Subject: Plug-in tap-off unit with fuse switch, 250 A

Dear colleagues,

We make busbar trunking for factories, and our customers want to connect larger machines to it without building a panel at each one. Please design a plug-in tap-off unit with a fuse switch that feeds one three-phase machine by cable: 250 A, 690 V AC, 50 Hz, with neutral and earth, to IEC 61439-6. It takes size 1 fuse links to IEC 60269-2. We expect to sell 2,000 a year.

The trunking may be live while the unit is fitted. Earth must connect first. The switch must not close unless the unit is fixed to the trunking and its cable space is shut, and neither may be undone while it is on. Off, it must take a padlock with a 6 mm shackle and be finger-safe; on, it must reach IP30. One hand works it, with 200 N at most. Fault current is 25 kA, impulse voltage 8 kV, and the air indoors reaches 40 °C.

The trunking's body is up to 190 mm wide, under rails 240 mm over their edges and 3 mm thick. Its five bars stand on edge, 6.35 mm thick and 34 mm apart, their upper edges 40 mm below the rails' tops. The tap-off openings, 38 x 40 mm, are offset along the run: neutral 42 mm from earth, then each phase 57 mm further.

Tap-off points are 600 mm apart, so keep within 550 mm along the run, 750 mm across it and, when shut, 300 mm above the rails. Beside the trunking there is 170 mm below them. Two fitters lift it: 32 kg at most. The cable is 28 to 52 mm thick, with cores up to 120 mm² on M10 lugs; some sites use an M63 gland.

Unit cost should stay under €550 without fuses, and tooling under €400,000 over five years. Our works cuts, bends, welds, machines and paints metal; suppliers nearby cast, forge, mould, extrude, stamp, turn, wind springs and plate.

Regards

The designer's answer:

The brief sets three jobs that pull against each other: carry 250 A through a small box, let a fitter plug that box onto live bars, and stop him from closing the switch at the wrong moment. I start with the room, because it decides the layout.

**Fitting between the tap-off points**

A switch, a plug and a cable space have to share 550 mm along the run and 750 mm across it. The space for lugs and bending cores needs about 330 mm. Placed beside the switch along the run, it would make a 424 mm box some 750 mm wide. So the box lies across the trunking: plug and switch above the rails, cable space overhanging one side, a steel partition between them. The covers come to 424 x 610 mm.

For the switch I compare fixed fuses behind a separate load-break switch with fuses that are themselves the moving contacts. A separate switch as long as the 230 mm fuse base would stretch the box to 840 mm. I choose the moving fuses: three links in a hinged carrier. It swings 72° about a pivot at its far end, and its grip lies 214 mm from that pivot. It also unhooks, so fuses are changed away from the box.

The openings' 57 mm phase spacing becomes the pole pitch. Each phase then stays in its own plane from plug to lug, and 25 mm bars leave 32 mm between phases. The closest bars, neutral and earth, keep 17 mm, against the 8 mm I allow for 8 kV.

**Carrying 250 A**

Bars of 25 x 5 mm copper give 125 mm² and 2.0 A/mm². Each bar of the trunking is gripped by two fingers of 25 x 2 mm, at 2.5 A/mm². The fuse jaws have two legs of 20 x 2 mm, at 3.1 A/mm². Fingers and jaws are of hardened copper alloy, silvered, with stainless leaf springs behind them for the force.

Three fuses at 23 W lose 69 W. I allow 100 W in all. The walls measure about 0.95 m², and at 5.5 W/m²K the rise is 100 / (0.95 x 5.5) = 19 K. Narrow slots in the carrier and under the fuses let air past the links.

Each blade is squeezed by 100 N a side. With friction at 0.25, three blades drag 150 N at each end, on levers of 144 and 32 mm: 26 N m. Adding 3 N m for the detent, the grip needs 29 / 0.214 = 136 N while the blades slide. I take 150 N as the working hand load.

**Landing on live bars**

The five pairs of fingers sit in slotted sleeves. A sleeve is 37 mm across the run while the bars are only 34 mm apart, so the sleeves must be staggered as the openings are. That also lets the box on one way round only. The earth fingers stand 10 mm deeper than the rest.

Two cheeks straddle the rails with 0.5 mm of play a side. They reach 153 mm below the rails' tops and guide the box before the sleeves enter. Four claws, swung under the rails by their tails, clamp it. Claws alone cannot tell the switch that the box is seated, and four of them would need four links to it. So I add one mounting latch. Its tongue goes behind a rail, and its leg hangs 145 mm below the rail's top. If a fitter pushes the box on with the latch shut, the leg lands on the rail 145 mm short of home; the phase fingers meet their bars only in the last 40 mm or so. Once the box is past that point, the latch can turn home only when it is seated.

**One slide for two locks**

Separate bolts for cover and latch would each need their own drive from the carrier. One slide does both. A finger under the carrier's right wall pushes it 34 mm as the switch shuts: its bolt enters a catch on the cable cover, and its nose goes beside the latch's lever. With the cover open, a sprung pawl rises in the bolt's way; with the latch open, the lever's rim stops a step on the slide. Either bars the carrier at about 32°, with the fuse links still some 38 mm off the supply jaws by my estimate.

A barred carrier pushed with 150 N loads the slide with 150 x 214 / 50.5 = 640 N. The slide and pawl are therefore 3 mm thick, and their shelf is tied to the side wall. The pawl is of S355. If the latch is barely turned, the slide's notch may see about 440 MPa at its skin, and at 200 N that makes 440 x 200 / 150 = 587 MPa. S355 would yield there, so the slide is of S700MC, which holds to 700 MPa.

The cable plate shuts the cable space too. A tool could undo screws with the switch on, so six blind rivets hold it, on a seat left bare of paint to earth it. The grommet or a gland goes in with the plate in place.

**Where tooling money goes**

The €400,000 spread over 10,000 units is €40 each. A moulded or die-cast housing of this size would take a large share of it, so the housing, covers, cheeks and bridges are laser-cut and bent sheet, which needs no dedicated tools. The housing is 1.5 mm steel, spot-welded and powder-coated. In 2 mm it would gain 0.95 x 0.5 x 7.85 = 3.7 kg.

The money goes where shape and insulation coincide. Plug insulator, switch base, surround, shields and carrier are moulded in flame-retardant PA6-GF30, with draft, cored bosses and ribs. Window and terminal covers are moulded in clear polycarbonate. Jaws and fingers, at 12,000 and 20,000 a year, justify stamping tools. Fuses, insulating posts, fasteners and the latch's disc spring are bought.

**Building it**

The housing is welded, coated and fitted with cheeks and claws. The plug goes in with its phase links; the switch base slides under their ends and is bolted to its bridge. Terminal bridge and bars follow, then arc chutes, shields, interlock, latch and surround. Covers and cable plate come next. The loaded carrier is hooked on at 55°, the one angle at which its slotted eyes pass the flatted pivots.

**Against the brief**

None of the changes asked for below is in the model yet, and each holds up its release.

- Room: met when shut. 488 mm of 550 along the run over the handles, 676 of 750 across, 261 of 300 above the rails and 153 of 170 below. The open cable cover reaches about 550 mm above the rails.
- Mass: met by estimate, 28.7 kg with every fixing against 32 kg, before the changes below; to be weighed.
- Fuse links: size 1 fits as drawn. Its blades reach some 14 mm into the supply jaws; their heating is to be tested.
- 250 A at 40 °C, 690 V, 25 kA, 8 kV and IEC 61439-6: to be tested. The 25 kA holds only as the fuses limit it, and the steel plates that split a load arc are unproven.
- IP30: to be tested; vents and test holes are at most 2.4 mm wide. Finger safety with the carrier open: to be tested; the jaws lie 6.2 mm behind slots 7 mm wide.
- Hand force: not shown. Sliding takes about 136 N against 200 N, but the peak as the blades spread the jaws has still to be worked out and tested. If it passes 200 N, the jaws need a gentler flare.
- Earth first: missed if the box is tilted. Level, earth leads by 10 mm, but L3 lies 253 mm from it, so a tilt of 2.3° could use that up; to be tested on the trunking. A sprung earth strip up each cheek must press on the rail from before the phases arrive until the box is home; that the rails are bare and earthed, and that they and the strips can carry an earth fault, has to be checked.
- Trunking: met as drawn. The cheeks leave 241 mm for the 240 mm rails, sleeves of 35 x 37 mm enter the 38 x 40 mm openings, and the latch's leg clears a 190 mm body by 1.5 mm.
- Padlock: met, with an 8 mm hole for the 6 mm shackle.
- Cable: met. The grommet's steps grip 28 to 52 mm, its hole takes an M63 gland, and the bars take M10 lugs, with 26 mm wide notches in their covers for the 120 mm² cores.
- Interlock: missed. It holds cover and latch at the working hand load by estimate, to be tested; pawl and shelf must also be calculated for 200 N. But a tool can still undo the claws with the switch on. With the claws slack, the latch holds the box only loosely, and by one rail. It must also slide a shutter over the screw of one claw at the other rail, by a link whose path past the plug is still to be found. Off the trunking, a box with its latch home can also be switched shut; the latch's leg then keeps it from the live bars. A plunger that only a seated rail lifts must free the latch to turn home; how it reaches the latch past the partition is open. Only the right side of the carrier is barred, so the left twists on. Crossed ribs hold it, but I estimate that about 370 N at the grip would bring the left blade to its jaw. A stop coupled to the slide must bar the left too; its room has to be worked out.
- Cost: not costed. Before release, the unit must be priced against €550 without fuses, and the tools against €400,000. Untooled sheet metal, one slide for both locks and bought standard parts serve it.

One other weak spot remains. The neutral is neither fused nor switched, so it stays connected when the cable cover is open. A yellow label on its terminal cover says to unplug the box, or switch the trunking off, before anyone touches the lug. That doesn't settle it: the buyer must be asked whether the supply allows an unswitched neutral. If not, the switch needs a fourth pole.

design.py (build123d, millimetres) builds the pieces and their assembly, and ends with product, the parts list, where each made piece names the folder of its shop programs. Its other words: bodies: what moves as one, the first standing still; joins: how the copies of a body hold; joints: a tree, each at 0 in the pose drawn; after: joints that move first; holds_by: the pair that keeps a setting, or hand, or load; stops: copies that meet at the end of a range; loops: pins that close a linkage; followers: pushed along until they touch; springs: their two ends; order: each copy with the way it comes from, and how far; show: about six seconds of the product at work; stands: false if it is held, hung or bolted down; mounted: what a wall, door or bench holds; set: formed after fitting; comes_out: pulls right out; along: threaded on before the wire is fixed; part_of: the larger machine; limbs: a latch, tab or flap that bends as part of its piece; yearly: how many are made in a year; spec: the ratings, loads, sizes and flows of such a product; tools: tool points with their payload; harnesses: wires and cables with their ends, holds and runs, cut to length. Part 1 of 4:

FILE: design.py
"""Plug-in busbar tap-off unit, 250 A 690 V, with a three-pole size 1 fuse switch."""

from math import atan2, copysign, cos, degrees, dist, radians, sin, sqrt, tan

from build123d import *


# Gauges; each is bent to an inside radius of one thickness
SHEET, PLATE, HEAVY = 1.5, 2, 3
EDGE = 0.3  # chamfer of turned pieces

# Mouldings
WALL, RIB_T = 2.5, 2.2
DRAFT, DEEP_DRAFT, SHUT_OFF = 0.5, 1, 3
INSIDE_R, ROOT_R = 1, 0.6  # of pockets' floors, and of ribs and bosses
GATE_ROOM = 0.5  # for a gate's vestige

# Holes for fasteners
CLEAR = {3.5: 4, 5: 5.5, 6: 6.6, 8: 9, 10: 11}
CLINCH_HOLE = {4: 5.4, 5: 6.4, 6: 8.7}
WIDE_HOLE = 7.5  # for M6 across bends and in mouldings
LOCATING_SLOT = (8, 6.2)  # for M6, where it places a piece across the slot
RIVET_HOLE, COATED_RIVET_HOLE = 4.1, 4.3  # for blind rivets 4
PILOT_HOLE, PILOT_BOSS = 3, 7.6  # for tapping screws 3.5
INSERT_D, INSERT_L = 7, 10  # brass inserts M6, moulded in

# Housing: x from the middle, y from the near edge of the cover, z from the feet
COVER_W, BOX_L = 424, 610
TOP, FLOOR = 370, 155
FRONT, SIDE = 2, 3  # the walls stand so far inside the covers' edges
HALF = COVER_W / 2 - SIDE
WALL_H = TOP - SHEET - FLOOR
LIP, LAP = 13, 20  # top flanges and spot-welded laps
LUG_X, LUG_Y = 175, (236, 368)  # wider flange for the cover fasteners
PARTITION_Y, PARTITION_GAP = 282, (-136, 143)
RIVET_NOTCH = (28, 9)  # room for the edge tab's rivets
LABEL, LABEL_Z = (164, 57, 0.3), 198

# Covers
SEAM, SEAM_GAP, SKIRT = 270, 1, 18
SWITCH_COVER_SCREWS, COVER_SCREW_HOLE = [(side * 186, 251) for side in (-1, 1)], 6
CABLE_COVER_STUDS = [(side * 195, 353) for side in (-1, 1)]
CUP_D, CUP_H, STUD_HEAD_D = 12, 1.2, 8  # quarter-turn fasteners
CUP_HOLE, KNURL = 9.5, 0.09  # their knurled cups are pressed into reamed holes
CUP_SEAT, RECEPTACLE_HOLE, RECEPTACLE_PLAY = 0.4, 12, 0.8  # a stud may stand so far off its receptacle
COVER_PINS, COVER_PIN_HOLE = [(side * 150, TOP - 11.5) for side in (-1, 1)], 8
TAB_W, TAB_Y = 26, (-9, 22)
TAB_RIVETS = [(-4, 10), (4, 16)]
SEAL_AT, SEAL_RIVET = (-92, 41), 8
SEAL_FOOT, SEAL_L, SEAL_H = 15, 17, 9
SEAL_HOLE, SEAL_HOLE_Z = 2, 6  # for the sealing wire
STIFFENER_L, STIFFENER_W, STIFFENER_H = 360, 36, 12  # under the cable cover's handle

# Bow handles
HANDLE_L, HANDLE_W, HANDLE_H, HANDLE_Y = 115, 17, 35, 468
HANDLE_TOP_L, HANDLE_KNEE = 72, 17
ARCH_L, ARCH_TOP_L, ARCH_H, ARCH_KNEE = 81, 60, 26, 14
HANDLE_PITCH = 94
HANDLE_FEET = [(x, 0) for x in (-HANDLE_PITCH / 2, HANDLE_PITCH / 2)]
HANDLE_BOSS, HANDLE_BOSS_CORE, HANDLE_RIB = 13.6, 4.5, (18, 2.6)
SIDE_HANDLE_Y, SIDE_HANDLE_Z = 262, 288  # over the centre of mass
HANDLE_PLATE = (120, 36)  # backs a side handle

# Hinges and stay of the cable cover
HINGE_X, HINGE_W, LEAF_L = 176, 24, 28
HINGE_MID, KNUCKLE_GAP, KNUCKLE_RELIEF = 10.4, 0.8, 3
HINGE_PIN, HINGE_PLAY = 4, 0.2
HINGE_Y = BOX_L + PLATE + HINGE_PIN / 2
HINGE_Z = TOP - (HINGE_PIN + HINGE_PLAY) / 2
COVER_SWING = 105
POST_D, POST_H, POST_BORE = 14, 17, 5.3  # guide post and stay bushes
JOURNAL_D, JOURNAL_H, SLOT_W = 8, HEAVY + 0.5, 8.4
ANCHOR_L, ANCHOR_W, ANCHOR_H, ANCHOR_FOOT = 36, 30, 19, 18
STAY_X, STAY_W, STAY_BRACKET = -HALF + SHEET + ANCHOR_H, 16, ((-55, 15), 32)
STAY_PIVOT, STAY_POST = (505, TOP - 22), (485, TOP - 50)
STAY_NOTCH, STAY_RAMP, STAY_HOOK = (10, 7), 23, 15  # mouth and depth of the locking notch, and the lean of its walls

# Earth leads of the covers, each tied beside its studs
EARTH_STUDS = [(-110.5, 105), (-50, 565)]  # under the covers
SIDE_STUD, END_STUD = (185, TOP - 55), (-180, TOP - 45)  # on the left and far walls
STUD_FLANGE, TIE_REACH, TIE_MOUNT_H = 1, 42, 4.6
LEAD_D, LEAD_SLACK = 5, 150

# Guide: the trunking runs along x between two cheeks
CHEEK_W, FOOT_W, FOOT_OUT = 336, 286, 9
TONGUE_W, TONGUE_NECK, TONGUE_OUT, TONGUE_HEAD = 204, 156, 10, 6
CHANNEL_Z = (78, 153)
CHANNEL_RIVETS = [(x, sum(CHANNEL_Z) / 2 + z) for x in (-35, 35) for z in (-15, 15)]
CHEEK_FLANGE, CHEEK_RIB, CHEEK_LEAD_IN = 35, 22, (8, 30)

# Seat and claws for trunking 240 wide over rails 3 thick, on a body up to 190 wide
TRUNKING_W, RAIL_GRIP = 240, 2.5
TRUNKING_Y = FRONT + CHEEK_RIB + 0.5 + TRUNKING_W / 2
FAR_CHEEK_Y = 2 * TRUNKING_Y - FRONT
CHEEK_ROW, CHEEK_SCREWS_X = 12, (-155, 0, 155)
CLAWS_X = ((-118, 118), (-118, 40))  # near, beside the guide channel; far, beside the latch
CHEEK_ROWS = (FRONT + CHEEK_ROW, FAR_CHEEK_Y - CHEEK_ROW)
CHEEK_SCREWS = [(x, y) for y in CHEEK_ROWS for x in CHEEK_SCREWS_X]
CLAWS = [(x, y) for row, y in zip(CLAWS_X, CHEEK_ROWS) for x in row]
CLAW_W, CLAW_L, CLAW_H = 16, 28, 12
CLAW_HEEL, CLAW_HOLE, CLAW_POCKET, CLAW_SWING = (-7.5, 3), 6.4, (10, 8), 94
CLAW_SPUR, CLAW_SPUR_W = CHEEK_ROW - PLATE, 3
CLAW_TAIL, CLAW_TAIL_STEP = (25, 5), 7
SPANNER_WINDOW, TAIL_WINDOW = (72, 19), (-4.5, 25.5)  # in the cheeks

# Fuse switch: its pieces have their origin amid the jaws, in the plane of the covers
SWITCH_X, SWITCH_Y, POLE = 36, 180, 57
POLES = (-POLE, 0, POLE)

# Size 1 fuse link, IEC 60269-2; the switch also has room for the standard's largest body, 75 x 52 x 53
FUSE_L, FUSE_BODY, FUSE_W, FUSE_UNDER = 135, 62, 46, 11
FUSE_SCREW_D, FUSE_SCREW_H, FUSE_SCREW_PITCH = 7, 2.5, 30
BLADE_T, BLADE_H = 6, 20
GRIP_LUG_T, GRIP_LUG_W, GRIP_LUG_Z, GRIP_LUG_H = 3, 20, 40, 10
GRIP_LUG_MOST, GRIP_LUG_PLAY = (25, 4), 2.5  # the widest and thickest lug; how far the lugs' spacing and the link's length may stray either way
FUSE_Y, FUSE_Z = 3.5, -19  # set toward the pivot, so that the link swings clear of the supply shield
FUSE_SHIFT, FUSE_SEAT = 9, FUSE_Y - FUSE_BODY / 2 + 0.7  # the link slides so far along the carrier's T-slots, and lies between the near one's end and the release's tooth

# Fuse carrier
CARRIER_W, CARRIER_Y = 184, (-143, 95)
CROWN_Y, CROWN_H = -115, 40
CROWN = (CROWN_H, 3000)  # height and radius of the arched top
ABOVE = CROWN_H + 2
SIGHT_W, SIGHT_Y, RIB_X = 143, (-66, 67), 29.5
SIGHT_RIM = 21
POCKET_W, POCKETS_Y = 31, [(-43, -17), (23, 45)]
WEB_Y = 58  # the far bridge reaches so far between the poles
POCKET_FLOOR, POCKET_T, SLOT_LEAD_IN = FUSE_Z + GRIP_LUG_Z, 2, (2, 0.6)
GRIP_W, GRIP_BAR, GRIP_FLOOR, GRIP_ROOF = 116, -120, 7, 30
GRIP_SLOTS, GRIP_PITCH, GRIP_SLOT_W = 29, 4, 2.5
GRIP_SEAM, WIRE_HOLE = (1.2, 0.3), (-126, 24)  # a seam across the top behind the grip bar; a hole for the sealing wire in each side
FUNNEL_Y, FUNNEL_Z = -94, 33
GRIP_BACK, GRIP_SHUT = -100, 1.6  # foot of the recess's far wall, and lean of its near side
PIVOT_Y, PIVOT_Z, CARRIER_SWING = 83, 12, 72
PIVOT_D, PIVOT_L, PIVOT_PLAY, PIVOT_FLATS, PIVOT_CORE = 11, 4.7, 0.3, 8.4, 3.5  # trunnions
HANG_ON, EYE_MOUTH = 55, 10.5  # only so far open, between the far jaws' grip and the detent, do the eyes' slots pass the flats
HEEL_Z, HUB_X, HUB_Y = PIVOT_Z + 4, CARRIER_W / 2 - 4.5, -18  # the side walls are thicker from the detent's lug to the heel
VENT, VENT_Y, VENT_Z = (34, 2), -38, 19
VENT_PITCH, VENT_COUNT = (40, 4.5), (3, 6)
BRACE_T, BRACE_Z, BRACE_WALL_W = 1.9, 19, 151  # ribs against twist, under the window's ledge and over the supply shield
BRACE_Y, BRACE_ENDS_Y = (-97.5, SIGHT_Y[0] - 0.7), (-100, -57)  # where they turn, and where they meet the side walls beside the vents
FINGER_X, FINGER_R, FINGER_ROOT = (HUB_X, CARRIER_W / 2), 59.5, 63  # a quadrant about the pivot under each side wall
FINGER_KNEE, FINGER_HEEL, FINGER_SOLE = (85, -30), (94.5, -48), -63  # between knee and heel its back pushes the interlock slide, squarely where that is barred
FINGER_HOOK, FINGER_TIP, FINGER_THROAT = -7.2, 2, 3  # y of the open hook's point; radii there and at its root
PADLOCK_HOLE, PADLOCK_AT = 8, (36, 6.5)  # as the carrier stands open; for a shackle of 6
DETENT_LUG = [(-3.5, 1), (2.2, -12.5), (-0.9, -18.9), (9, -18.9), (4, 1)]  # root, waist, crest and back: it holds the carrier shut

# Window, marking plate and fuse release
WINDOW_W, WINDOW_Y, WINDOW_T = 147, -88, 2
PANE = (CROWN_H - 0.5, 2400)  # height and radius: it sinks between the carrier's rails toward the pivot
PROBES_Y = (-28.8, 36)  # the test holes lie over the grip lugs
PROBES = [(x, y) for x in POLES for y in PROBES_Y]
PROBE_HOLE, PROBE_COLLAR, PROBE_TAPER = (5.5, 2.4), (12, 9), 10  # oblong, as the lugs' spacing strays
PROBE_TOP = POCKET_FLOOR + GRIP_LUG_H + 9.5  # the collars keep a finger 9 from the lugs
DIMPLE_D, DIMPLE_Y, DIMPLE_DEPTH = 12, 56, 0.5
PRY_NOTCH, PRY_Y = (4, 8), 83  # at the window's far corners
TYPE_LABEL, TYPE_LABEL_Y = (28, 8, 0.3), -18
TYPE_LABEL_SEAT = PANE[0] - 2.3
MARK, MARK_Y = (16, 8, 0.5), -77
MARK_SEAT = PANE[0] - 0.8
HOOKS_Y, HOOK_W = (-55, 57), 8
HOOK_T, HOOK_BARB, HOOK_NOSE = 1.8, 0.8, 3
RELEASE_HEAD, RELEASE_BAR, RELEASE_L, RELEASE_W = (-47, -9), (-45, -40.5), 132, 5
BUTTON_X, BUTTON_H = (-45, -42), 8
RELEASE_Z, RELEASE_T, RELEASE_TRAVEL, RELEASE_SPRING = 33.5, 2, 6, 16
TOOTH_X, TOOTH_RAMP = (7, 13.8), (6, 7.5)  # from the middle of a pole; an entering grip lug, 18 to 25 wide, pushes the ramp aside
TOOTH_Y, TOOTH_LAND = (POCKETS_Y[0][0] + 1.3, FUSE_SEAT - GRIP_LUG_MOST[1] - 0.3), 3  # the land behind the ramp holds the lug
TOOTH_TIP, TOOTH_WALL = POCKET_FLOOR + 1, 1.8
LUG_STOPS_Y, LUG_STOP_PITCH, LUG_STOP_T = [(-40, -34), (24, 31)], 10, 1.8  # ribs under the window
LUG_GUARD_X, LUG_GUARD_Y, LUG_GUARD_Z = (70.2, 71.8), (26, 44), 26
TROUGH_X, TROUGH_W = (RELEASE_HEAD[0], RELEASE_HEAD[1] + RELEASE_SPRING), 5.6
STEM_X = -RIB_X - RELEASE_TRAVEL / 2

# Switch surround and detent spring
SURROUND_W, SURROUND_Y, SURROUND_H = 181, (-149, 110), 1
SURROUND_FLANGE, SURROUND_FOOT = (7.5, 5.5), -SHEET - 0.3 - WALL
SURROUND_SCREWS = [(x, y) for x in (-75.5, 75.5) for y in (-100, 80)]  # the far ones stand beside the pivots
SURROUND_RIB_X, SURROUND_RIB_Z = (93.6, 96.2), -28
OPENING_W, FINGER_SLOT, DETENT_SLOT = 167.2, (22, 71), (-6, 7)
EAR_X, EAR_T, EAR_R, EAR_CORE = HUB_X - 0.4, 8, 6.5, (3, 7)
EAR_GUSSET = (3, 11)  # thickness, and reach from the pivot
BAFFLE_Y, BAFFLE_Z, BAFFLE_T = PIVOT_Y + 4.3, 25, 3.2
WING_X, WING_Z = (WINDOW_W / 2 + WALL + 1.5, EAR_X - 0.5), 29  # the baffle's ends rise into the carrier's rails
DETENT_X, DETENT_W, DETENT_NOSE_W, DETENT_T = HUB_X - 0.4, 12, 5.5, 1.2  # outside the base's right wall
DETENT_Y, DETENT_FOOT, DETENT_SHOULDER = (-15.5, 6.5), -60, (6, 12)  # the shoulder lies so far above the knee
DETENT_LEG = [(DETENT_Y[1], -41), (-5.5, -24), (3.5, -10.5), (-5.5, -7.7)]  # knee, crook, nose and tip
DETENT_SCREW, DETENT_SET = (DETENT_X + DETENT_W / 2, DETENT_Y[0] + 6), 3  # degrees that the free knee is straighter: 55 to 65 N on a crest

# Jaws and terminals for size 1 blades, IEC 60269-2; 19 further apart than in a plain base: the link comes in on an arc, and they lie 6 behind their shields
BAR_W, BAR_T, BAR_END = 25, 5, 12.5
JAW_GAP, JAW_W, JAW_T = 99, 20, 2
JAW_BELLY, JAW_WAIST, JAW_FLARE = 9, 8, (2.3, 5)
JAW_Y, STRAP_SCREW_Y, TERMINAL_Y = (JAW_GAP + JAW_W) / 2, 74.5, 92.5
TERMINALS = [(x, end * TERMINAL_Y) for x in POLES for end in (-1, 1)]
STRAP_SCREWS = [(x, end * STRAP_SCREW_Y) for x in POLES for end in (-1, 1)]
JAW_SPRING_W, JAW_SPRING_T = 16, 1.2
JAW_SPRING_FOOT, JAW_SPRING_Z = 22, (FUSE_Z + 6, FUSE_Z + 13)
JAW_SET, JAW_SPRING_SET = 1, 9  # degrees closer than they sit: 100 N on each side of a blade, and the empty jaw is 4.6 open
STRAP_TOP, STRAP_LAND = -38, 2  # the land before the jaw takes the fillet of the braze
STRAP_Z = STRAP_TOP - BAR_T

# Switch base
BASE_W, BASE_L, BASE_DEPTH = 173, 230, 78
BASE_SIDE, BARRIER_T, FOOT_T = 2.6, 2.4, 3
BASE_TOP = SURROUND_H - WALL
BASE_FLOOR = STRAP_Z - JAW_SPRING_T
BASE_UNDER = BASE_FLOOR - FOOT_T
BASE_SCREWS, WELL_D = [(x, y) for x in (-POLE, POLE) for y in (-25, 25)], 15
SEAT_W, KERB_T, KERB_L, SILL_W = 4, 2, 20, 46  # under, beside and before the straps
NUT_FLATS, NUT_DEPTH, NUT_BOSS = 16.4, 8.5, 23
BOLT_DEPTH, BOLT_CAP = 15.5, CLEAR[10] + 2 * WALL  # the nuts' sockets end blind, 3 under the live bolts' tips
STRAP_PILOT, SURROUND_PILOT = 10.5, 12  # depths
PILLARS = [(x + copysign(2.7, x), y + copysign(0.9, y)) for x, y in SURROUND_SCREWS]
PILLAR, PILLAR_CORE, PILLAR_DRAFT = (15, 11), (8.4, 6), DEEP_DRAFT
PILLAR_TOP = BASE_TOP - SURROUND_PILOT
SLIDE_REST = (92, 102)  # a rib under the interlock slide's free end
AIR_SLOT, AIR_PITCH, AIR_SLOTS = (22, 2.2), 7, 5

# Touch shields and arc chutes
SHIELD_W, SHIELD_FACE, SHIELD_FOOT = 49, 43.3, -36
SHIELD_T, SHIELD_SIDE, SHIELD_END, SHIELD_R = 2, 1.7, 1.5, 3
SHIELD_WEB, SHIELD_STOP = (51, 71), 3
SUPPLY_SHIELD, LOAD_SHIELD = (92, 17.2), (75, 8)  # far end and height
BLADE_SLOT, SLOT_RIB = (BLADE_T + 1, 72), (1.5, JAW_GAP / 2 - 0.5)  # width or thickness, and end, level with the jaws' tops
BLADE_BAY = (18, 3)  # width and depth of a bay in each load hood's end, for the longest link's blade
BOLT_NOTCH, FLUE_NOTCH = (BAR_W + 5, STRAP_TOP + 16), (42, BASE_TOP - SHIELD_T - 1)
APRON_Y, APRON_NOTCH = -BASE_L / 2 - RIB_T, (BAR_W + 5, STRAP_TOP + 8)
APRON_VENT, APRON_VENT_PITCH = (5.5, BASE_TOP - 4), 10.5
CHUTE_Y, CHUTE_L, CHUTE_W, CHUTE_T = -66, 32, 40, 1
CHUTE_TAB, CHUTE_STAKE, CHUTE_NOTCH = 14, (15.2, 0.6), (BLADE_T + 3, 22.5)
CHUTE_INSET = 2.7  # of the cheeks' ends from the hood's
DEFLECTOR_Y, DEFLECTOR_Z, DEFLECTOR_TAIL, DEFLECTOR_TAB = (-115, -71), -20, 27, (-85, -74)
SPLITTERS_Z = (3, 6, 9, 12)

# Plug, for five trunking bars 6.35 thick; the sleeves are staggered along the trunking, so they enter its tap-off point one way round only
PHASES_X = [SWITCH_X + x for x in POLES]
NEUTRAL_X, EARTH_X = SWITCH_X - 2 * POLE, -120
BUS_PITCH, PLUG_GAP = 34, 4.6
EARTH_LEAD = 10  # earth makes first and parts last with the box level; a tilt of 2.3 degrees could use it up
PLUGS = [(x, TRUNKING_Y + (k - 2) * BUS_PITCH, EARTH_LEAD * (k == 0)) for k, x in enumerate([EARTH_X, NEUTRAL_X, *PHASES_X])]
PLUG_TOP, PLUG_BOLTS, PLUG_LAP, PLUG_L = FLOOR + 9, (7, 22), 31, 90
PLUG_CREST = 50  # of the bow in finger and spring, below their top
PLUG_FINGER_T, PLUG_FINGER_BOW, PLUG_CONTACT, PLUG_FLARE = 2, 3, (70, 83), 3.5
PLUG_SPRING_T, PLUG_SPRING_BOW, PLUG_SPRING_TIP, PLUG_SPRING_W = 1, 5, (73, 80), 22
PLUG_FINGER_SET, PLUG_SPRING_SET = 0.6, 7.5  # degrees further than they sit: they rest against each other at the gap, and press 95 N on each side of a bar

# Plug insulator
PLUG_OPENING = ((-140, 115), (55, 234))
INSULATOR_X, INSULATOR_Y, INSULATOR_T = (-146, 128), (38, 251), 3
INSULATOR_STUDS = [(x, y) for x in (-130, -49, 65) for y in (47, 242)]
SLEEVE, SLEEVE_DEPTH, SLEEVE_SLOT = (30, 32), 88, (12, 46)
PHASE_BARRIERS_X = [SWITCH_X + k * POLE / 2 for k in (-3, -1, 1, 3)]
PHASE_BARRIER_Y, PHASE_BARRIER_H = (59, 231.5), 35
LID_SCREWS, LID_LAP, LID_T = [(x, y) for x in PHASE_BARRIERS_X[::3] for y in (100, 205)], (6, 2), 2
INSULATOR_RIBS_Y, INSULATOR_RIB_H = (145, 185, 225), 10
LINK_DROP_Y, LINK_REST_Y = 50, 72
LINK_BOSS_H, LINK_BOSS_BACK = 20, 26
LINK_BOSSES = [(x, y - LINK_BOSS_BACK) for x, y, _ in PLUGS[2:]]

# Bridges and cable terminals; the bars are cranked down, so that the lugs lie clear of the cover
BAR_Z, BRIDGE_Z = TOP + STRAP_TOP, TOP - BASE_DEPTH  # underside of the bars at the switch, and top of its bridge
CRANK_Y, CRANK = 305, 30
LUG_Z, TERMINAL_BRIDGE_Z = BAR_Z - CRANK, BRIDGE_Z - CRANK
NEAR_POST_Y, FAR_POST_Y = 150, 326
INSULATING_POSTS = [(NEUTRAL_X, NEAR_POST_Y), *[(x, FAR_POST_Y) for x in (NEUTRAL_X, *PHASES_X)]]
BRIDGE_FOOT, BRIDGE_STUD, BRIDGE_FLANGE = 23, 14, 22
SWITCH_BRIDGE = {"legs": (-151, 134), "y": (130, 265), "studs": (145, 250), "top": BRIDGE_Z}
TERMINAL_BRIDGE = {"legs": (-151, 117), "y": (306, 346), "studs": (316, 336), "top": TERMINAL_BRIDGE_Z}
CABLE_LUG_Y = FAR_POST_Y + 30  # bar end 25: two holes 11 at 30; the post's bolt stands in the inner one
EARTH_LUG_Y = 368  # its bolt's head clears the bridge

# Terminal covers, each over two bars and their lugs of up to 120 mm2
HOODS_X = (NEUTRAL_X + POLE / 2, SWITCH_X + POLE / 2)
HOOD_W, HOOD_Y, HOOD_T, HOOD_R = 44, (298, 413), 2, 4
HOOD_HIGH, HOOD_LOW = (310, 70), (337, 43)  # ends of the roof's slope
HOOD_BRIM, CORE_NOTCH = 1.5, (26, 37)
HOOD_RIB_T, HOOD_RIB_Z = 1.4, 36  # under a hand's weight the rib comes down on the lug's bolt
HOOD_SCREWS_Y = (315, 337)
HOOD_SCREWS = [(x, y) for x in HOODS_X for y in HOOD_SCREWS_Y]
WARNING, WARNING_Y = (30, 50, 0.3), 371  # on the neutral's hood, as the neutral is not switched

# Brass spacers under the terminal covers
SPACER_M = 5  # both threads, major diameter
SPACER_PITCH = 0.8  # thread pitch
SPACER_L = 30  # length of the hexagon, the height that it gives
SPACER_STUD = 8  # stud length
SPACER_AF = 8  # width across flats
SPACER_DEPTH = 10  # female thread depth

# Cable entry in the far wall, about the cable's axis
ENTRY_Z, ENTRY_X, ENTRY_H, ENTRY_LAP = 290, (-90, 90), (-75, 50), 20
ENTRY_RIVETS = [(x, z) for x in (ENTRY_X[0] - ENTRY_LAP / 2, 0, ENTRY_X[1] + ENTRY_LAP / 2)
                for z in (ENTRY_H[0] - ENTRY_LAP / 2, ENTRY_H[1] + ENTRY_LAP / 2)]
GLAND_HOLE = 63.3  # gland hole M63
GROMMET_MOUTH, GROMMET_LIP, GROMMET_FLANGE = 56, 3, 6
GROMMET_STEPS = {52: (14, 24), 44: (26, 35), 36: (37, 46), 28: (48, 56)}  # a cable's diameter, and the heights between which it is gripped
CLAMP_W, CLAMP_Y, CLAMP_Z = 106, -33, -26
CLAMP_LEGS, CLAMP_FEET, CLAMP_ROOM, CLAMP_FOOT = 115, 170, 16, -66  # it straddles the lock nut of an M63 gland
CLAMP_SCREW_X, CLAMP_RIVETS = 42, [(x, z) for x in (-75, 75) for z in (-59, -39)]
SADDLE_W, SADDLE_H, SADDLE_TOP, SADDLE_SPAN = 22, 24, 18, 58  # lower than the thinnest cable

# Interlock
SLIDE_X, SLIDE_W, SLIDE_Z = SWITCH_X + 95.5, 16, TOP - 40
SLIDE_TRAVEL = (-34, 2.5)  # from where the shut carrier holds it; the overtravel takes up the housing's tolerances
SLIDE_POST_Y, SLIDE_SHOULDER = 305, 374
BOLT_W, BOLT_TIP = 10, 433
NOSE_L, NOSE_IN, NOSE_OVER = 12, 19, 7
NOSE_ROOT, NOSE_ROOM = 37, 3  # the nose's length where it joins the slide, and the room round it in the partition
STEP_W, STEP_Y, STEP_LEAN, STEP_ROOT_R = 6.5, 333.5, 23, 5  # a step before the nose passes beside the latched lever; its face lies along the open one's rim
SHELF_X, SHELF_Y, SHELF_Z = SLIDE_X - 10.5, (297, 394), SLIDE_Z - POST_H
SHELF_FLANGE, SHELF_END, SHELF_WINDOW, SHELF_BACK = 32, POST_H + 12, 442, 537
SHELF_RAIL_W, SHELF_RAIL = 24, (328, 590)
SHELF_STUDS, SHELF_SLOT = [(y, SHELF_Z - 18) for y in (342, 470, 576)], 8
CATCH_X, CATCH_Y, CATCH_Z, BRACKET_W = (-12, 24), 402, SLIDE_Z + HEAVY / 2, 24  # y and z: the middle of the catch's window
CATCH_LEAN, CATCH_FOOT = 10, 11.5  # its leg lies along the arc about the cover's hinge, and ends so far under the bolt
PAWL_PIVOT, PAWL_SWING, PAWL_LUG = (479, SLIDE_Z + 10), 6, ((-12, 40), 9)  # the shelf's lug: its ends and its top, from the pivot
PAWL_X, PAWL_R, PAWL_FOOT = SLIDE_X - JOURNAL_H / 2, 9, (46, 53)
PAWL_GAP, PAWL_TOP, PAWL_TOE = 0.9, SLIDE_Z - 1.3, (2.5, 5)  # pressed down, its face stands behind the catch and under the bolt
PAWL_LEAN = 11.5  # of the face: the bolt's push passes through the raised pawl's pivot
PAWL_SPRING_Y, PAWL_ARCH, PAWL_TANG = 455, (14, 12), (6, 5)

# Mounting latch
LATCH_X, LATCH_Y, LATCH_Z, LATCH_SWING = 157, 334, 142, 45
LATCH_TONGUE_X, LATCH_TONGUE_L, LATCH_TONGUE_T = (-13, 3), 93, 5
LATCH_LEG_Z, LATCH_LEG_R = 8, 10
SECTOR_R, LEVER_L, LEVER_W, LEVER_H = 32, 45, 16, 22
LEVER_SEAT = SLIDE_Z - LATCH_Z
SHAFT_D, SHAFT_FLATS, SHAFT_TAP, SHAFT_DRILL = 10, 8, 11, 14
SHAFT_ENDS = (0.2, LEVER_SEAT + HEAVY - 0.2)
BUSH_D, BUSH_HOLE = 20, 14
BUSH_BORE, BUSH_SPIGOT = SHAFT_D + 0.2, BUSH_HOLE - 0.3
BUSH_Z = (LATCH_Z + LATCH_TONGUE_T - FLOOR, SHEET - 0.1)
DISC_D, DISC_T, DISC_H = (10.2, 20), 0.5, 0.8  # disc spring DIN 2093 C 20 as fitted; it is 1.15 high when free
CLIP_Z = FLOOR + SHEET + DISC_H
GROOVE_D, GROOVE_Z = 8, (CLIP_Z - LATCH_Z - 0.3, CLIP_Z - LATCH_Z + 1)  # for a DIN 6799 clip 8

# Coil springs
SLIDE_COIL = {"wire": 0.9, "outer": 13, "active_coils": 12, "free_length": 72, "fitted_length": SHELF_Y[1] - SLIDE_SHOULDER}
PAWL_COIL = {"wire": 0.8, "outer": 9.5, "active_coils": 8, "free_length": 34, "fitted_length": 19}
CLAW_COIL = {"wire": 1, "outer": 9.5, "active_coils": 3, "free_length": 13.5, "fitted_length": CLAW_POCKET[1]}
RELEASE_COIL = {"wire": 0.5, "outer": 4.5, "active_coils": 14, "free_length": 20, "fitted_length": RELEASE_SPRING}

ADD, CUT, KEEP = Mode.ADD, Mode.SUBTRACT, Mode.INTERSECT
WAY = {"X": (1, 0, 0), "Y": (0, 1, 0), "Z": (0, 0, 1)}
UP = (Align.CENTER, Align.CENTER, Align.MIN)


# Features. A sketch square to X has the coordinates (y, z), to Y (x, z), to Z (x, y).

def about(size, middle=0):
    return middle - size / 2, middle + size / 2


def grown(span, by):
    return span[0] - by, span[1] + by


def corners(u, v):
    return [(u[0], v[0]), (u[1], v[0]), (u[1], v[1]), (u[0], v[1])]


def both_sides(points):
    """A half outline and its mirror image."""
    return [*points, *[(-u, v) for u, v in reversed(points)]]


def square_to(axis, at):
    return {"X": Plane.YZ.offset(at), "Y": Plane.XZ.offset(-at), "Z": Plane.XY.offset(at)}[axis]


def prism(axis, points, span, radii=(), mode=ADD):
    """An outline with a radius at each corner, extruded along the axis."""
    with BuildSketch(square_to(axis, min(span))) as outline:
        Polygon(*points, align=None)
        for point, radius in zip(points, radii):
            if radius:
                fillet(outline.vertices().sort_by_distance((*point, 0))[0], radius)
    extrude(outline.sketch, abs(span[1] - span[0]), dir=WAY[axis], mode=mode)


def strip(axis, points, span, thick, radius=None):
    """Bent sheet: the middle of its thickness runs through the points."""
    radius, ends = radius or thick, [Vector(p) for p in points]
    ways = [(b - a).normalized() for a, b in zip(ends, ends[1:])]
    sides = {1: [], -1: []}
    for point, a, b in zip(ends, [ways[0], *ways], [*ways, ways[-1]]):
        mitre, turn = Vector(-a.Y - b.Y, a.X + b.X) * (thick / 2 / (1 + a.dot(b))), a.cross(b).Z
        for side, edge in sides.items():
            at = point + mitre * side
            edge.append(((at.X, at.Y), 0 if abs(turn) < 1e-9 else radius + thick * (turn * side < 0)))
    outline, radii = zip(*sides[-1], *reversed(sides[1]))
    prism(axis, outline, span, radii)


def holes(axis, points, d, span):
    with BuildSketch(square_to(axis, min(span))) as circles:
        with Locations(*points):
            Circle(d / 2)
    extrude(circles.sketch, abs(span[1] - span[0]), dir=WAY[axis], mode=CUT)


def locating_slots(points, rotation, z):
    with BuildSketch(Plane.XY.offset(z[0])) as slots:
        with Locations(*points):
            SlotOverall(*LOCATING_SLOT, rotation=rotation)
    extrude(slots.sketch, z[1] - z[0], mode=CUT)


def tapered(axis, *levels, mode=ADD):
    """A block with flat faces through rectangles (u, v, place on the axis)."""
    for pair in zip(levels, levels[1:]):
        ConvexPolyhedron([square_to(axis, at).from_local_coords(point) for u, v, at in pair for point in corners(u, v)], align=None, mode=mode)


def lean(height, draft=DRAFT):
    return height * tan(radians(draft))


def drafted(sketch, z, draft, mode, edge=0):
    """Extrudes from z[0] up or down to z[1], narrowing on the way, and rounds the far end's edges."""
    block = extrude(sketch, abs(z[1] - z[0]), taper=draft, mode=Mode.PRIVATE)
    if edge:
        block = block.fillet(edge, block.faces().sort_by(Axis.Z)[-1].edges())
    add(block if z[1] > z[0] else block.mirror(Plane.XY.offset(z[0])), mode=mode)


def pad(x, y, z, draft=DRAFT, radius=0, mode=ADD, edge=0):
    """A moulded block or pocket."""
    with BuildSketch(Plane.XY.offset(z[0])) as foot:
        Polygon(*corners(sorted(x), sorted(y)), align=None)
        if radius:
            fillet(foot.vertices(), radius)
    drafted(foot.sketch, z, draft, mode, edge)


def bosses(points, d, z, draft=DRAFT, mode=ADD):
    """Moulded bosses or cored holes, d across at z[0]."""
    height = abs(z[1] - z[0])
    with Locations(*[(*point, z[0]) for point in points]):
        Cone(d / 2, d / 2 - lean(height, draft), height, rotation=(180 * (z[1] < z[0]), 0, 0), align=UP, mode=mode)


def round_roots(builder, z):
    """Fillets the ribs and bosses that stand free on the floor at z."""
    floors = builder.faces().filter_by(Plane.XY).filter_by_position(Axis.Z, *about(0.02, z))
    fillet([edge for floor in floors for root in floor.inner_wires() for edge in root.edges()], ROOT_R)


def turned(points, mode=ADD):
    """A half section (r, z), revolved about z."""
    with BuildSketch(Plane.XZ) as section:
        Polygon(*points, align=None)
    revolve(section.sketch, Axis.Z, mode=mode)


def hexagon(flats, z, mode=ADD):
    with BuildSketch(Plane.XY.offset(z[0])) as outline:
        RegularPolygon(flats / 2, 6, major_radius=False)
    extrude(outline.sketch, z[1] - z[0], mode=mode)


def arch_height(arch, y):
    height, radius = arch
    return height - (y - CROWN_Y) ** 2 / (2 * radius)


def above(arch, sink, mode):
    """All that lies above an arched face of the carrier, lowered by sink."""
    height, radius = arch
    with BuildSketch(Plane.YZ) as section:
        Polygon(*corners(grown(CARRIER_Y, ABOVE), (0, 2 * ABOVE)), align=None)
        with Locations((CROWN_Y, height - radius)):
            Circle(radius - sink, mode=CUT)
    extrude(section.sketch, CARRIER_W, both=True, mode=mode)


def flatted_hole(z):
    """Takes an end of the latch shaft."""
    with BuildSketch(Plane.XY.offset(z[0])) as hole:
        Circle(SHAFT_D / 2 + 0.1)
        Rectangle(SHAFT_FLATS + 0.2, 2 * SHAFT_D, mode=KEEP)
    extrude(hole.sketch, z[1] - z[0], mode=CUT)


def swung(points, angle, centre=(0, 0)):
    return [tuple(Vector(centre) + (Vector(point) - Vector(centre)).rotate(Axis.Z, angle))[:2] for point in points]


def over_floor(points):
    return [(u, z - FLOOR) for u, z in points]


def bridge_studs(bridge):
    return [(x, y) for x in grown(bridge["legs"], BRIDGE_STUD) for y in bridge["studs"]]


# Housing: z = 0 under the floor

def make_housing_shell():
    mid, top = SHEET / 2, WALL_H - SHEET / 2
    near, far = (FRONT, FRONT + SHEET), (BOX_L - SHEET, BOX_L)
    with BuildPart() as shell:
        strip("X", [(FRONT + LIP, top), (FRONT + mid, top), (FRONT + mid, mid), (BOX_L - mid, mid), (BOX_L - mid, top), (BOX_L - LIP, top)], (-HALF, HALF), SHEET)
        for x in (-HALF, HALF):  # room for the covers' bends
            prism("Y", corners(about(2 * SHEET, x), (WALL_H - 2 * SHEET, WALL_H)), (FRONT, BOX_L), mode=CUT)
        prism("Z", corners(*PLUG_OPENING), (0, SHEET), [3] * 4, CUT)
        holes("Z", CHEEK_SCREWS + CLAWS, CLINCH_HOLE[6], (0, SHEET))
        holes("Z", INSULATOR_STUDS + bridge_studs(SWITCH_BRIDGE) + bridge_studs(TERMINAL_BRIDGE), 6, (0, SHEET))
        holes("Z", [(LATCH_X, LATCH_Y)], BUSH_HOLE, (0, SHEET))
        holes("Y", over_floor(COVER_PINS), COVER_PIN_HOLE, near)
        prism("Y", corners(about(RIVET_NOTCH[0]), (WALL_H - RIVET_NOTCH[1], WALL_H)), (FRONT, FRONT + LIP), [2, 2], CUT)
        prism("Y", corners(ENTRY_X, [z + ENTRY_Z - FLOOR for z in ENTRY_H]), far, [5] * 4, CUT)
        holes("Y", [(x, z + ENTRY_Z - FLOOR) for x, z in ENTRY_RIVETS], RIVET_HOLE, far)  # masked from the coating, to earth the cable plate
    return shell.part


def make_right_wall():
    x, top, lap = HALF - SHEET / 2, WALL_H - SHEET / 2, 1.5 * SHEET
    flange = (WALL_H - SHEET, WALL_H)
    with BuildPart() as wall:
        strip("Y", [(HALF - LAP, lap), (x, lap), (x, WALL_H / 2)], (FRONT + 2 * SHEET, BOX_L - 2 * SHEET), SHEET)
        for y in (FRONT, BOX_L):  # the reliefs are slits, so that the floor's corners are shut to IP30
            prism("X", corners(about(6 * SHEET, y), (3 * SHEET, WALL_H)), (HALF - SHEET, HALF), mode=CUT)
        strip("Y", [(x, WALL_H / 2), (x, top), (HALF - LIP, top)], (FRONT + LIP + 0.5, BOX_L - LIP - 0.5), SHEET)
        strip("Z", [(HALF - LAP, FRONT + lap), (x, FRONT + lap), (x, BOX_L - lap), (HALF - LAP, BOX_L - lap)], (4 * SHEET, WALL_H - 2 * SHEET), SHEET)
        prism("Z", corners((LUG_X, HALF - LIP), LUG_Y), flange, [5, 0, 0, 5])
        holes("Z", SWITCH_COVER_SCREWS[1:], CLINCH_HOLE[4], flange)
        holes("Z", CABLE_COVER_STUDS[1:], RECEPTACLE_HOLE, flange)
        holes("X", [(y, SIDE_HANDLE_Z - FLOOR) for y in about(HANDLE_PITCH, SIDE_HANDLE_Y)], CLEAR[6], (HALF - SHEET, HALF))
    return wall.part


def make_left_wall():
    with BuildPart() as wall:
        mirror(make_right_wall(), Plane.YZ)
    return wall.part


def make_partition():
    """Stands between plug and cable space; the switch and the bars pass through the gap in its top, the interlock slide's nose through a slot"""
    x, y, lap, top = HALF - 1.5 * SHEET, PARTITION_Y + SHEET / 2, 1.5 * SHEET, WALL_H - SHEET / 2
    with BuildPart() as partition:
        strip("Z", both_sides([(x, PARTITION_Y + LAP), (x, y)]), (3 * SHEET, WALL_H - 2 * SHEET), SHEET)
        strip("X", [(PARTITION_Y + LAP, lap), (y, lap), (y, WALL_H / 2)], grown((-HALF, HALF), -LAP - 2), SHEET)
        strip("X", [(y, WALL_H / 2), (y, top), (PARTITION_Y - LAP, top)], grown((-LUG_X, LUG_X), -2), SHEET)
        prism("Y", corners(PARTITION_GAP, (BRIDGE_Z - FLOOR - 1, WALL_H)), about(2 * LAP, PARTITION_Y), [2, 2], CUT)
        prism("Y", corners((SLIDE_X, LATCH_X + NOSE_OVER + NOSE_ROOM), grown((SLIDE_Z - FLOOR, SLIDE_Z + HEAVY - FLOOR), NOSE_ROOM)), about(2 * LAP, PARTITION_Y), [0, 2, 2], CUT)
        for side in (-HALF, HALF):  # room for the handle plates
            prism("Y", corners(about(4 * PLATE + 2 * SHEET, side), about(HANDLE_PLATE[1] + 3, SIDE_HANDLE_Z - FLOOR)), about(2 * LAP, PARTITION_Y), mode=CUT)
    return partition.part


def make_instruction_label():
    with BuildPart() as label:
        with BuildSketch():
            RectangleRounded(*LABEL[:2], 2)
        extrude(amount=LABEL[2])
    return label.part


def handle_arch(mode):
    foot = ARCH_L / 2
    prism("Y", both_sides([(foot, 0), (foot - lean(ARCH_KNEE, SHUT_OFF), ARCH_KNEE), (ARCH_TOP_L / 2, ARCH_H)]), about(HANDLE_W + 2), [0, 4, 4, 4, 4], mode)


def handle_hollow():
    """Cored from below, round a ribbed boss for each insert"""
    end = HANDLE_L / 2 - WALL
    with BuildPart() as sockets:
        bosses(HANDLE_FEET, HANDLE_BOSS, (HANDLE_H, 0))
        with Locations(*HANDLE_FEET):
            pad(*map(about, HANDLE_RIB), (HANDLE_H, 0))
        bosses(HANDLE_FEET, HANDLE_BOSS_CORE, (INSERT_L, HANDLE_H), mode=CUT)
        holes("Z", HANDLE_FEET, INSERT_D, (0, INSERT_L))
    with BuildPart() as hollow:
        prism("Y", both_sides([(end, 0), (end - 1, HANDLE_KNEE - 1), (HANDLE_TOP_L / 2 - 1, HANDLE_H - 3)]), about(HANDLE_W))
        pad(about(2 * HANDLE_L), about(HANDLE_W - 2 * WALL), (0, HANDLE_H), DEEP_DRAFT, mode=KEEP)
        fillet([e for e in hollow.edges() if e.center().Z > 1], INSIDE_R)
        add(sockets.part, mode=CUT)
    return hollow.part


def make_bow_handle():
    end = HANDLE_L / 2
    with BuildPart() as handle:
        prism("Y", both_sides([(end, 0), (end - 1, HANDLE_KNEE), (HANDLE_TOP_L / 2, HANDLE_H)]), about(HANDLE_W + 2), [0, 5, 5, 5, 5])
        pad(about(2 * HANDLE_L), about(HANDLE_W), (0, HANDLE_H + 1), DEEP_DRAFT, mode=KEEP)
        fillet([e for e in handle.edges() if abs(e.center().Y) > 1 and e.center().Z > 1], 1.5)
        handle_arch(CUT)
        add(handle_hollow(), mode=CUT)
    return handle.part


def make_handle_plate():
    """Spreads a side handle's load over the wall"""
    with BuildPart() as plate:
        with BuildSketch():
            RectangleRounded(*HANDLE_PLATE, 3)
        extrude(amount=PLATE)
        holes("Z", HANDLE_FEET, WIDE_HOLE, (0, PLATE))
    return plate.part


# Covers: z = 0 on their face

def switch_opening(width):
    prism("Z", corners(about(width, SWITCH_X), [SWITCH_Y + y for y in grown(SURROUND_Y, 0.8)]), (-SHEET, 0), [1] * 4, CUT)


def cover_sheet(y):
    x = (COVER_W - SHEET) / 2
    strip("Y", both_sides([(x, -SKIRT), (x, -SHEET / 2)]), y, SHEET)


def make_switch_cover():
    """The fuse carrier locks it. With that unhooked and the two screws out, it slides off its pins and lifts away."""
    with BuildPart() as cover:
        cover_sheet((2 * SHEET, SEAM - SEAM_GAP / 2))
        strip("X", [(SHEET / 2, -SKIRT), (SHEET / 2, -SHEET / 2), (SKIRT, -SHEET / 2)], about(COVER_W - 4 * SHEET), SHEET)
        switch_opening(SURROUND_W + 1.6)  # the carrier overlaps it
        prism("Z", corners(about(CARRIER_W + 2, SWITCH_X), [SWITCH_Y + y for y in (DETENT_SLOT[0], FINGER_SLOT[1])]), (-SHEET, 0), [1] * 4, CUT)  # for the carrier's fingers
        holes("Z", SWITCH_COVER_SCREWS, COVER_SCREW_HOLE, (-SHEET, 0))
        holes("Z", TAB_RIVETS + [(x, SEAL_AT[1]) for x in about(2 * SEAL_RIVET, SEAL_AT[0])], COATED_RIVET_HOLE, (-SHEET, 0))
    return cover.part


def make_cable_cover():
    with BuildPart() as cover:
        cover_sheet((SEAM + SEAM_GAP / 2, BOX_L - 0.6))
        switch_opening(CARRIER_W + 3)  # it swings up past the open carrier
        holes("Z", CABLE_COVER_STUDS, CUP_HOLE, (-SHEET, 0))
        holes("Z", [(x, HANDLE_Y) for x in about(HANDLE_PITCH)], CLEAR[6], (-SHEET, 0))
    return cover.part


def make_cover_stiffener():
    """A channel, spot-welded across the cable cover; the handle's screws pass through it"""
    side, web = (STIFFENER_W - SHEET) / 2, -1.5 * SHEET
    with BuildPart() as stiffener:
        strip("X", both_sides([(side, -SHEET - STIFFENER_H), (side, web)]), about(STIFFENER_L), SHEET)
        holes("Z", HANDLE_FEET, WIDE_HOLE, about(SHEET, web))
    return stiffener.part


def make_edge_tab():
    """A finger draws the unfastened switch cover off its pins by it."""
    with BuildPart() as tab:
        prism("Z", corners(about(TAB_W), TAB_Y), (0, PLATE), [5, 5, 2, 2])
        holes("Z", TAB_RIVETS, COATED_RIVET_HOLE, (0, PLATE))
    return tab.part


def make_sealing_angle():
    """Two stand back to back; a sealing wire passes through them and the carrier's side."""
    mid = SHEET / 2
    with BuildPart() as angle:
        strip("Y", [(mid, SEAL_H), (mid, mid), (SEAL_FOOT, mid)], about(SEAL_L), SHEET)
        holes("Z", [(SEAL_RIVET, 0)], COATED_RIVET_HOLE, (0, SHEET))
        holes("X", [(0, SEAL_HOLE_Z)], SEAL_HOLE, (0, SHEET))
    return angle.part


def hinge_leaf(bore, knuckles):
    """The pin lies along x; the leaf runs toward -y above it and is curled three quarters round."""
    r = bore / 2
    with BuildPart() as leaf:
        prism("Z", corners(about(HINGE_W), (-LEAF_L, -r - KNUCKLE_RELIEF)), (r, r + PLATE), [2, 2])
        for span in knuckles:
            with BuildSketch(Plane.YZ.offset(span[0])):
                Circle(r + PLATE)
                Circle(r, mode=CUT)
                Rectangle(LEAF_L, LEAF_L, align=(Align.MAX, Align.MIN), mode=CUT)
                Polygon(*corners((-r - KNUCKLE_RELIEF - 1, 0), (r, r + PLATE)), align=None)
            extrude(amount=span[1] - span[0])
    return leaf.part


def make_cover_hinge_leaf():
    inner = HINGE_MID / 2 + KNUCKLE_GAP
    return hinge_leaf(HINGE_PIN + HINGE_PLAY, [(-HINGE_W / 2, -inner), (inner, HINGE_W / 2)])


def make_wall_hinge_leaf():
    return hinge_leaf(HINGE_PIN, [about(HINGE_MID)])


def catch_point(behind, down):
    """(y, z) in the product, from the middle of the catch's window, across and down its leaning leg."""
    [(y, z)] = swung([(behind, -down)], CATCH_LEAN)
    return CATCH_Y + y, CATCH_Z + z


def make_cover_catch():
    """It hangs before the pawl's face, so the bolt leaves it only when the pawl is free to rise"""
    (y, z), flange = catch_point(0, CATCH_FOOT), -SHEET - PLATE / 2
    knee = -lean(TOP + flange - CATCH_Z, CATCH_LEAN)
    with BuildPart() as catch:
        strip("X", [(y - CATCH_Y, z - TOP), (knee, flange), (knee - BRACKET_W, flange)], CATCH_X, PLATE)
        with BuildSketch(Plane(Location((0, 0, CATCH_Z - TOP), (90 + CATCH_LEAN, 0, 0)))):
            RectangleRounded(BOLT_W + 4, HEAVY + 3, 0.5)
        extrude(amount=PLATE, both=True, mode=CUT)
    return catch.part


def make_stay_bracket():
    """Hangs under the cable cover, its leg from y = 0 and its foot toward +y"""
    (span, height), foot = STAY_BRACKET, -SHEET - PLATE / 2
    with BuildPart() as bracket:
        strip("X", [(PLATE / 2, -height), (PLATE / 2, foot), (BRACKET_W, foot)], span, PLATE)
        holes("Y", [(0, STAY_PIVOT[1] - TOP)], CLINCH_HOLE[5], (0, PLATE))
    return bracket.part


def make_stay_anchor():
    """A hat, spot-welded to the left wall; it leads the stay's pull into the sheet's plane"""
    mid, leg = PLATE / 2, (ANCHOR_L - PLATE) / 2
    with BuildPart() as anchor:
        strip("X", both_sides([(leg + ANCHOR_FOOT, mid), (leg, mid), (leg, ANCHOR_H - mid)]), about(ANCHOR_W), PLATE)
        holes("Z", [(0, 0)], CLINCH_HOLE[5], (ANCHOR_H - PLATE, ANCHOR_H))
    return anchor.part


def make_cover_stay():
    """Its slot ends on a ramp where the cover stands open. There it drops onto its post with a hooked notch, and is lifted to shut the cover"""
    opened = Vector(HINGE_Y, HINGE_Z) + Vector(STAY_PIVOT[0] - HINGE_Y, STAY_PIVOT[1] - HINGE_Z).rotate(Axis.Z, -COVER_SWING)
    first, end = round(dist(STAY_PIVOT, STAY_POST) - 7), round((opened - Vector(STAY_POST)).length + JOURNAL_D / 2 / cos(radians(STAY_RAMP)) + 0.05, 1)
    (mouth, depth), slot, side = STAY_NOTCH, SLOT_W / 2, STAY_W / 2
    lip, rim = end + lean(slot, STAY_RAMP) - mouth, STAY_W - SLOT_W - 2

    def ramp(half, beyond):
        return [(end + beyond - lean(y, STAY_RAMP), y) for y in (half, -half - depth)]

    with BuildPart() as stay:
        prism("Z", [(-side, -side), (-side, side), *ramp(side, rim), (lip - rim, -side - depth), (lip - rim - depth, -side)], (0, HEAVY), [7, 7, 6, 6, 6, 6])
        prism("Z", [(first, -slot), (first, slot), *ramp(slot, 0), (lip - lean(depth, STAY_HOOK), -slot - depth), (lip, -slot)], (0, HEAVY), [3.5] * 5 + [1], CUT)
        holes("Z", [(0, 0)], SLOT_W, (0, HEAVY))
    return stay.part


def make_guide_post(height=POST_H):
    bore, r, top = POST_BORE / 2, JOURNAL_D / 2, height + JOURNAL_H
    with BuildPart() as post:
        turned([(bore, 0), (POST_D / 2, 0), (POST_D / 2, height), (r, height), (r, top - EDGE), (r - EDGE, top), (bore, top)])
    return post.part


def make_stay_bush():
    return make_guide_post(SHEET)

# Guide: y = 0 on a cheek's outer face

def cheek(claws):
    mid, x = PLATE / 2, (CHEEK_W - PLATE) / 2
    strip("X", [(mid, FLOOR / 2), (mid, FLOOR - mid), (CHEEK_FLANGE, FLOOR - mid)], about(CHEEK_W - 4 * PLATE), PLATE)
    strip("X", [(-FOOT_OUT, mid), (mid, mid), (mid, FLOOR / 2)], about(FOOT_W), PLATE)
    strip("Z", both_sides([(x, CHEEK_RIB), (x, mid)]), (2 * PLATE, FLOOR - 2 * PLATE), PLATE)
    lead_in = [(CHEEK_RIB - CHEEK_LEAD_IN[0], 2 * PLATE), (CHEEK_RIB, 2 * PLATE), (CHEEK_RIB, CHEEK_LEAD_IN[1])]
    prism("X", lead_in, about(CHEEK_W), mode=CUT)
    flange, under = (FLOOR - PLATE, FLOOR), FLOOR - PLATE - CLAW_H
    locating_slots([(x, CHEEK_ROW) for x in CHEEK_SCREWS_X], 0, flange)
    holes("Z", [(x, CHEEK_ROW) for x in claws], CLEAR[6], flange)
    for x in claws:  # a window for a spanner and for the claw's tail
        prism("Y", corners(about(SPANNER_WINDOW[0], x), (under - SPANNER_WINDOW[1], under)), (0, PLATE), [2] * 4, CUT)
        prism("Y", corners([x + u for u in TAIL_WINDOW], (under, flange[0] - CLAW_TAIL_STEP + 0.7)), (0, PLATE), [0, 0, 1, 1], CUT)


def make_near_cheek():
    with BuildPart() as plate:
        cheek(CLAWS_X[0])
        holes("Y", CHANNEL_RIVETS, RIVET_HOLE, (0, PLATE))
    return plate.part


def make_far_cheek():
    """The ends of its slot stop the latch tongue"""
    swing, (leading, trailing) = radians(LATCH_SWING), LATCH_TONGUE_X
    swept = round(-leading / cos(swing) + (LATCH_Y - FAR_CHEEK_Y + PLATE) * tan(swing), 1)
    with BuildPart() as plate:
        cheek([-x for x in CLAWS_X[1]])
        prism("Y", corners((-LATCH_X - trailing, swept - LATCH_X), (LATCH_Z - 1.2, LATCH_Z + LATCH_TONGUE_T + 0.5)), (0, PLATE), [0.5] * 4, CUT)
    return plate.part


def make_guide_channel():
    """Stiffens the near cheek; its flanges end in two T-shaped tongues."""
    low, high = grown(CHANNEL_Z, -PLATE / 2)
    tip = -TONGUE_OUT - FRONT
    with BuildPart() as channel:
        strip("X", [(tip, low), (-PLATE / 2, low), (-PLATE / 2, high), (tip, high)], about(TONGUE_NECK), PLATE)
        for z in (low, high):
            prism("Z", corners(about(TONGUE_W), (tip, tip + TONGUE_HEAD)), about(PLATE, z), [1.5] * 4)
        holes("Y", CHANNEL_RIVETS, RIVET_HOLE, (-PLATE, 0))
    return channel.part


def claw_blank():
    side = -CLAW_W / 2
    with BuildPart() as blank:
        with BuildSketch():
            Circle(CLAW_W / 2)
            Rectangle(CLAW_W, CLAW_L, align=(Align.CENTER, Align.MIN))
            Polygon((side, 0), (side, -CLAW_SPUR), (side + CLAW_SPUR_W, -CLAW_SPUR), (-side, 0), align=None)
            RectangleRounded(*CLAW_TAIL, 1.5, align=(Align.MIN, Align.CENTER))
        extrude(amount=-CLAW_H)
    return blank.part


def make_trunking_claw():
    """A finger swings it under the trunking's rail by its tail, until its spur meets the cheek; then its screw draws it up.
    Its spring keeps it down on the slack screw's head and where it is set. Open, the tail stands out of the cheek"""
    with BuildPart() as claw:
        add(claw_blank())
        CounterBoreHole(CLAW_HOLE / 2, CLAW_POCKET[0] / 2, CLAW_POCKET[1])
        for y in ((CLAW_HEEL[1], CLAW_L), (-CLAW_SPUR, CLAW_HEEL[0])):  # steps for the rail and the cheek's bend
            prism("X", corners(y, (-RAIL_GRIP, 0)), about(CLAW_W), mode=CUT)
        prism("Y", corners((CLAW_W / 2, CLAW_TAIL[0]), (-CLAW_TAIL_STEP, 0)), about(CLAW_W), mode=CUT)
    return claw.part


# Plug, bars and bridges

def sleeve_rooms(mode):
    for x, y, lead in PLUGS:
        pad(about(SLEEVE[0], x), about(SLEEVE[1], y), (INSULATOR_T, WALL - SLEEVE_DEPTH - lead), DEEP_DRAFT, 3, mode, INSIDE_R)


def sleeve_slots():
    """Each takes a bar of the trunking."""
    for x, y, lead in PLUGS:
        pad(about(SLEEVE[0] + 14, x), about(SLEEVE_SLOT[0] + 0.1 * lead, y), (-SLEEVE_DEPTH - lead, SLEEVE_SLOT[1] - SLEEVE_DEPTH), SHUT_OFF, mode=CUT)


def boss_cores(mode):
    bosses(LINK_BOSSES, INSERT_D + 2, (0, LINK_BOSS_H - INSERT_L - INSULATOR_T), 1, mode)
    bosses(LID_SCREWS, PILOT_HOLE + 1, (0, PHASE_BARRIER_H - SURROUND_PILOT - WALL), mode=mode)
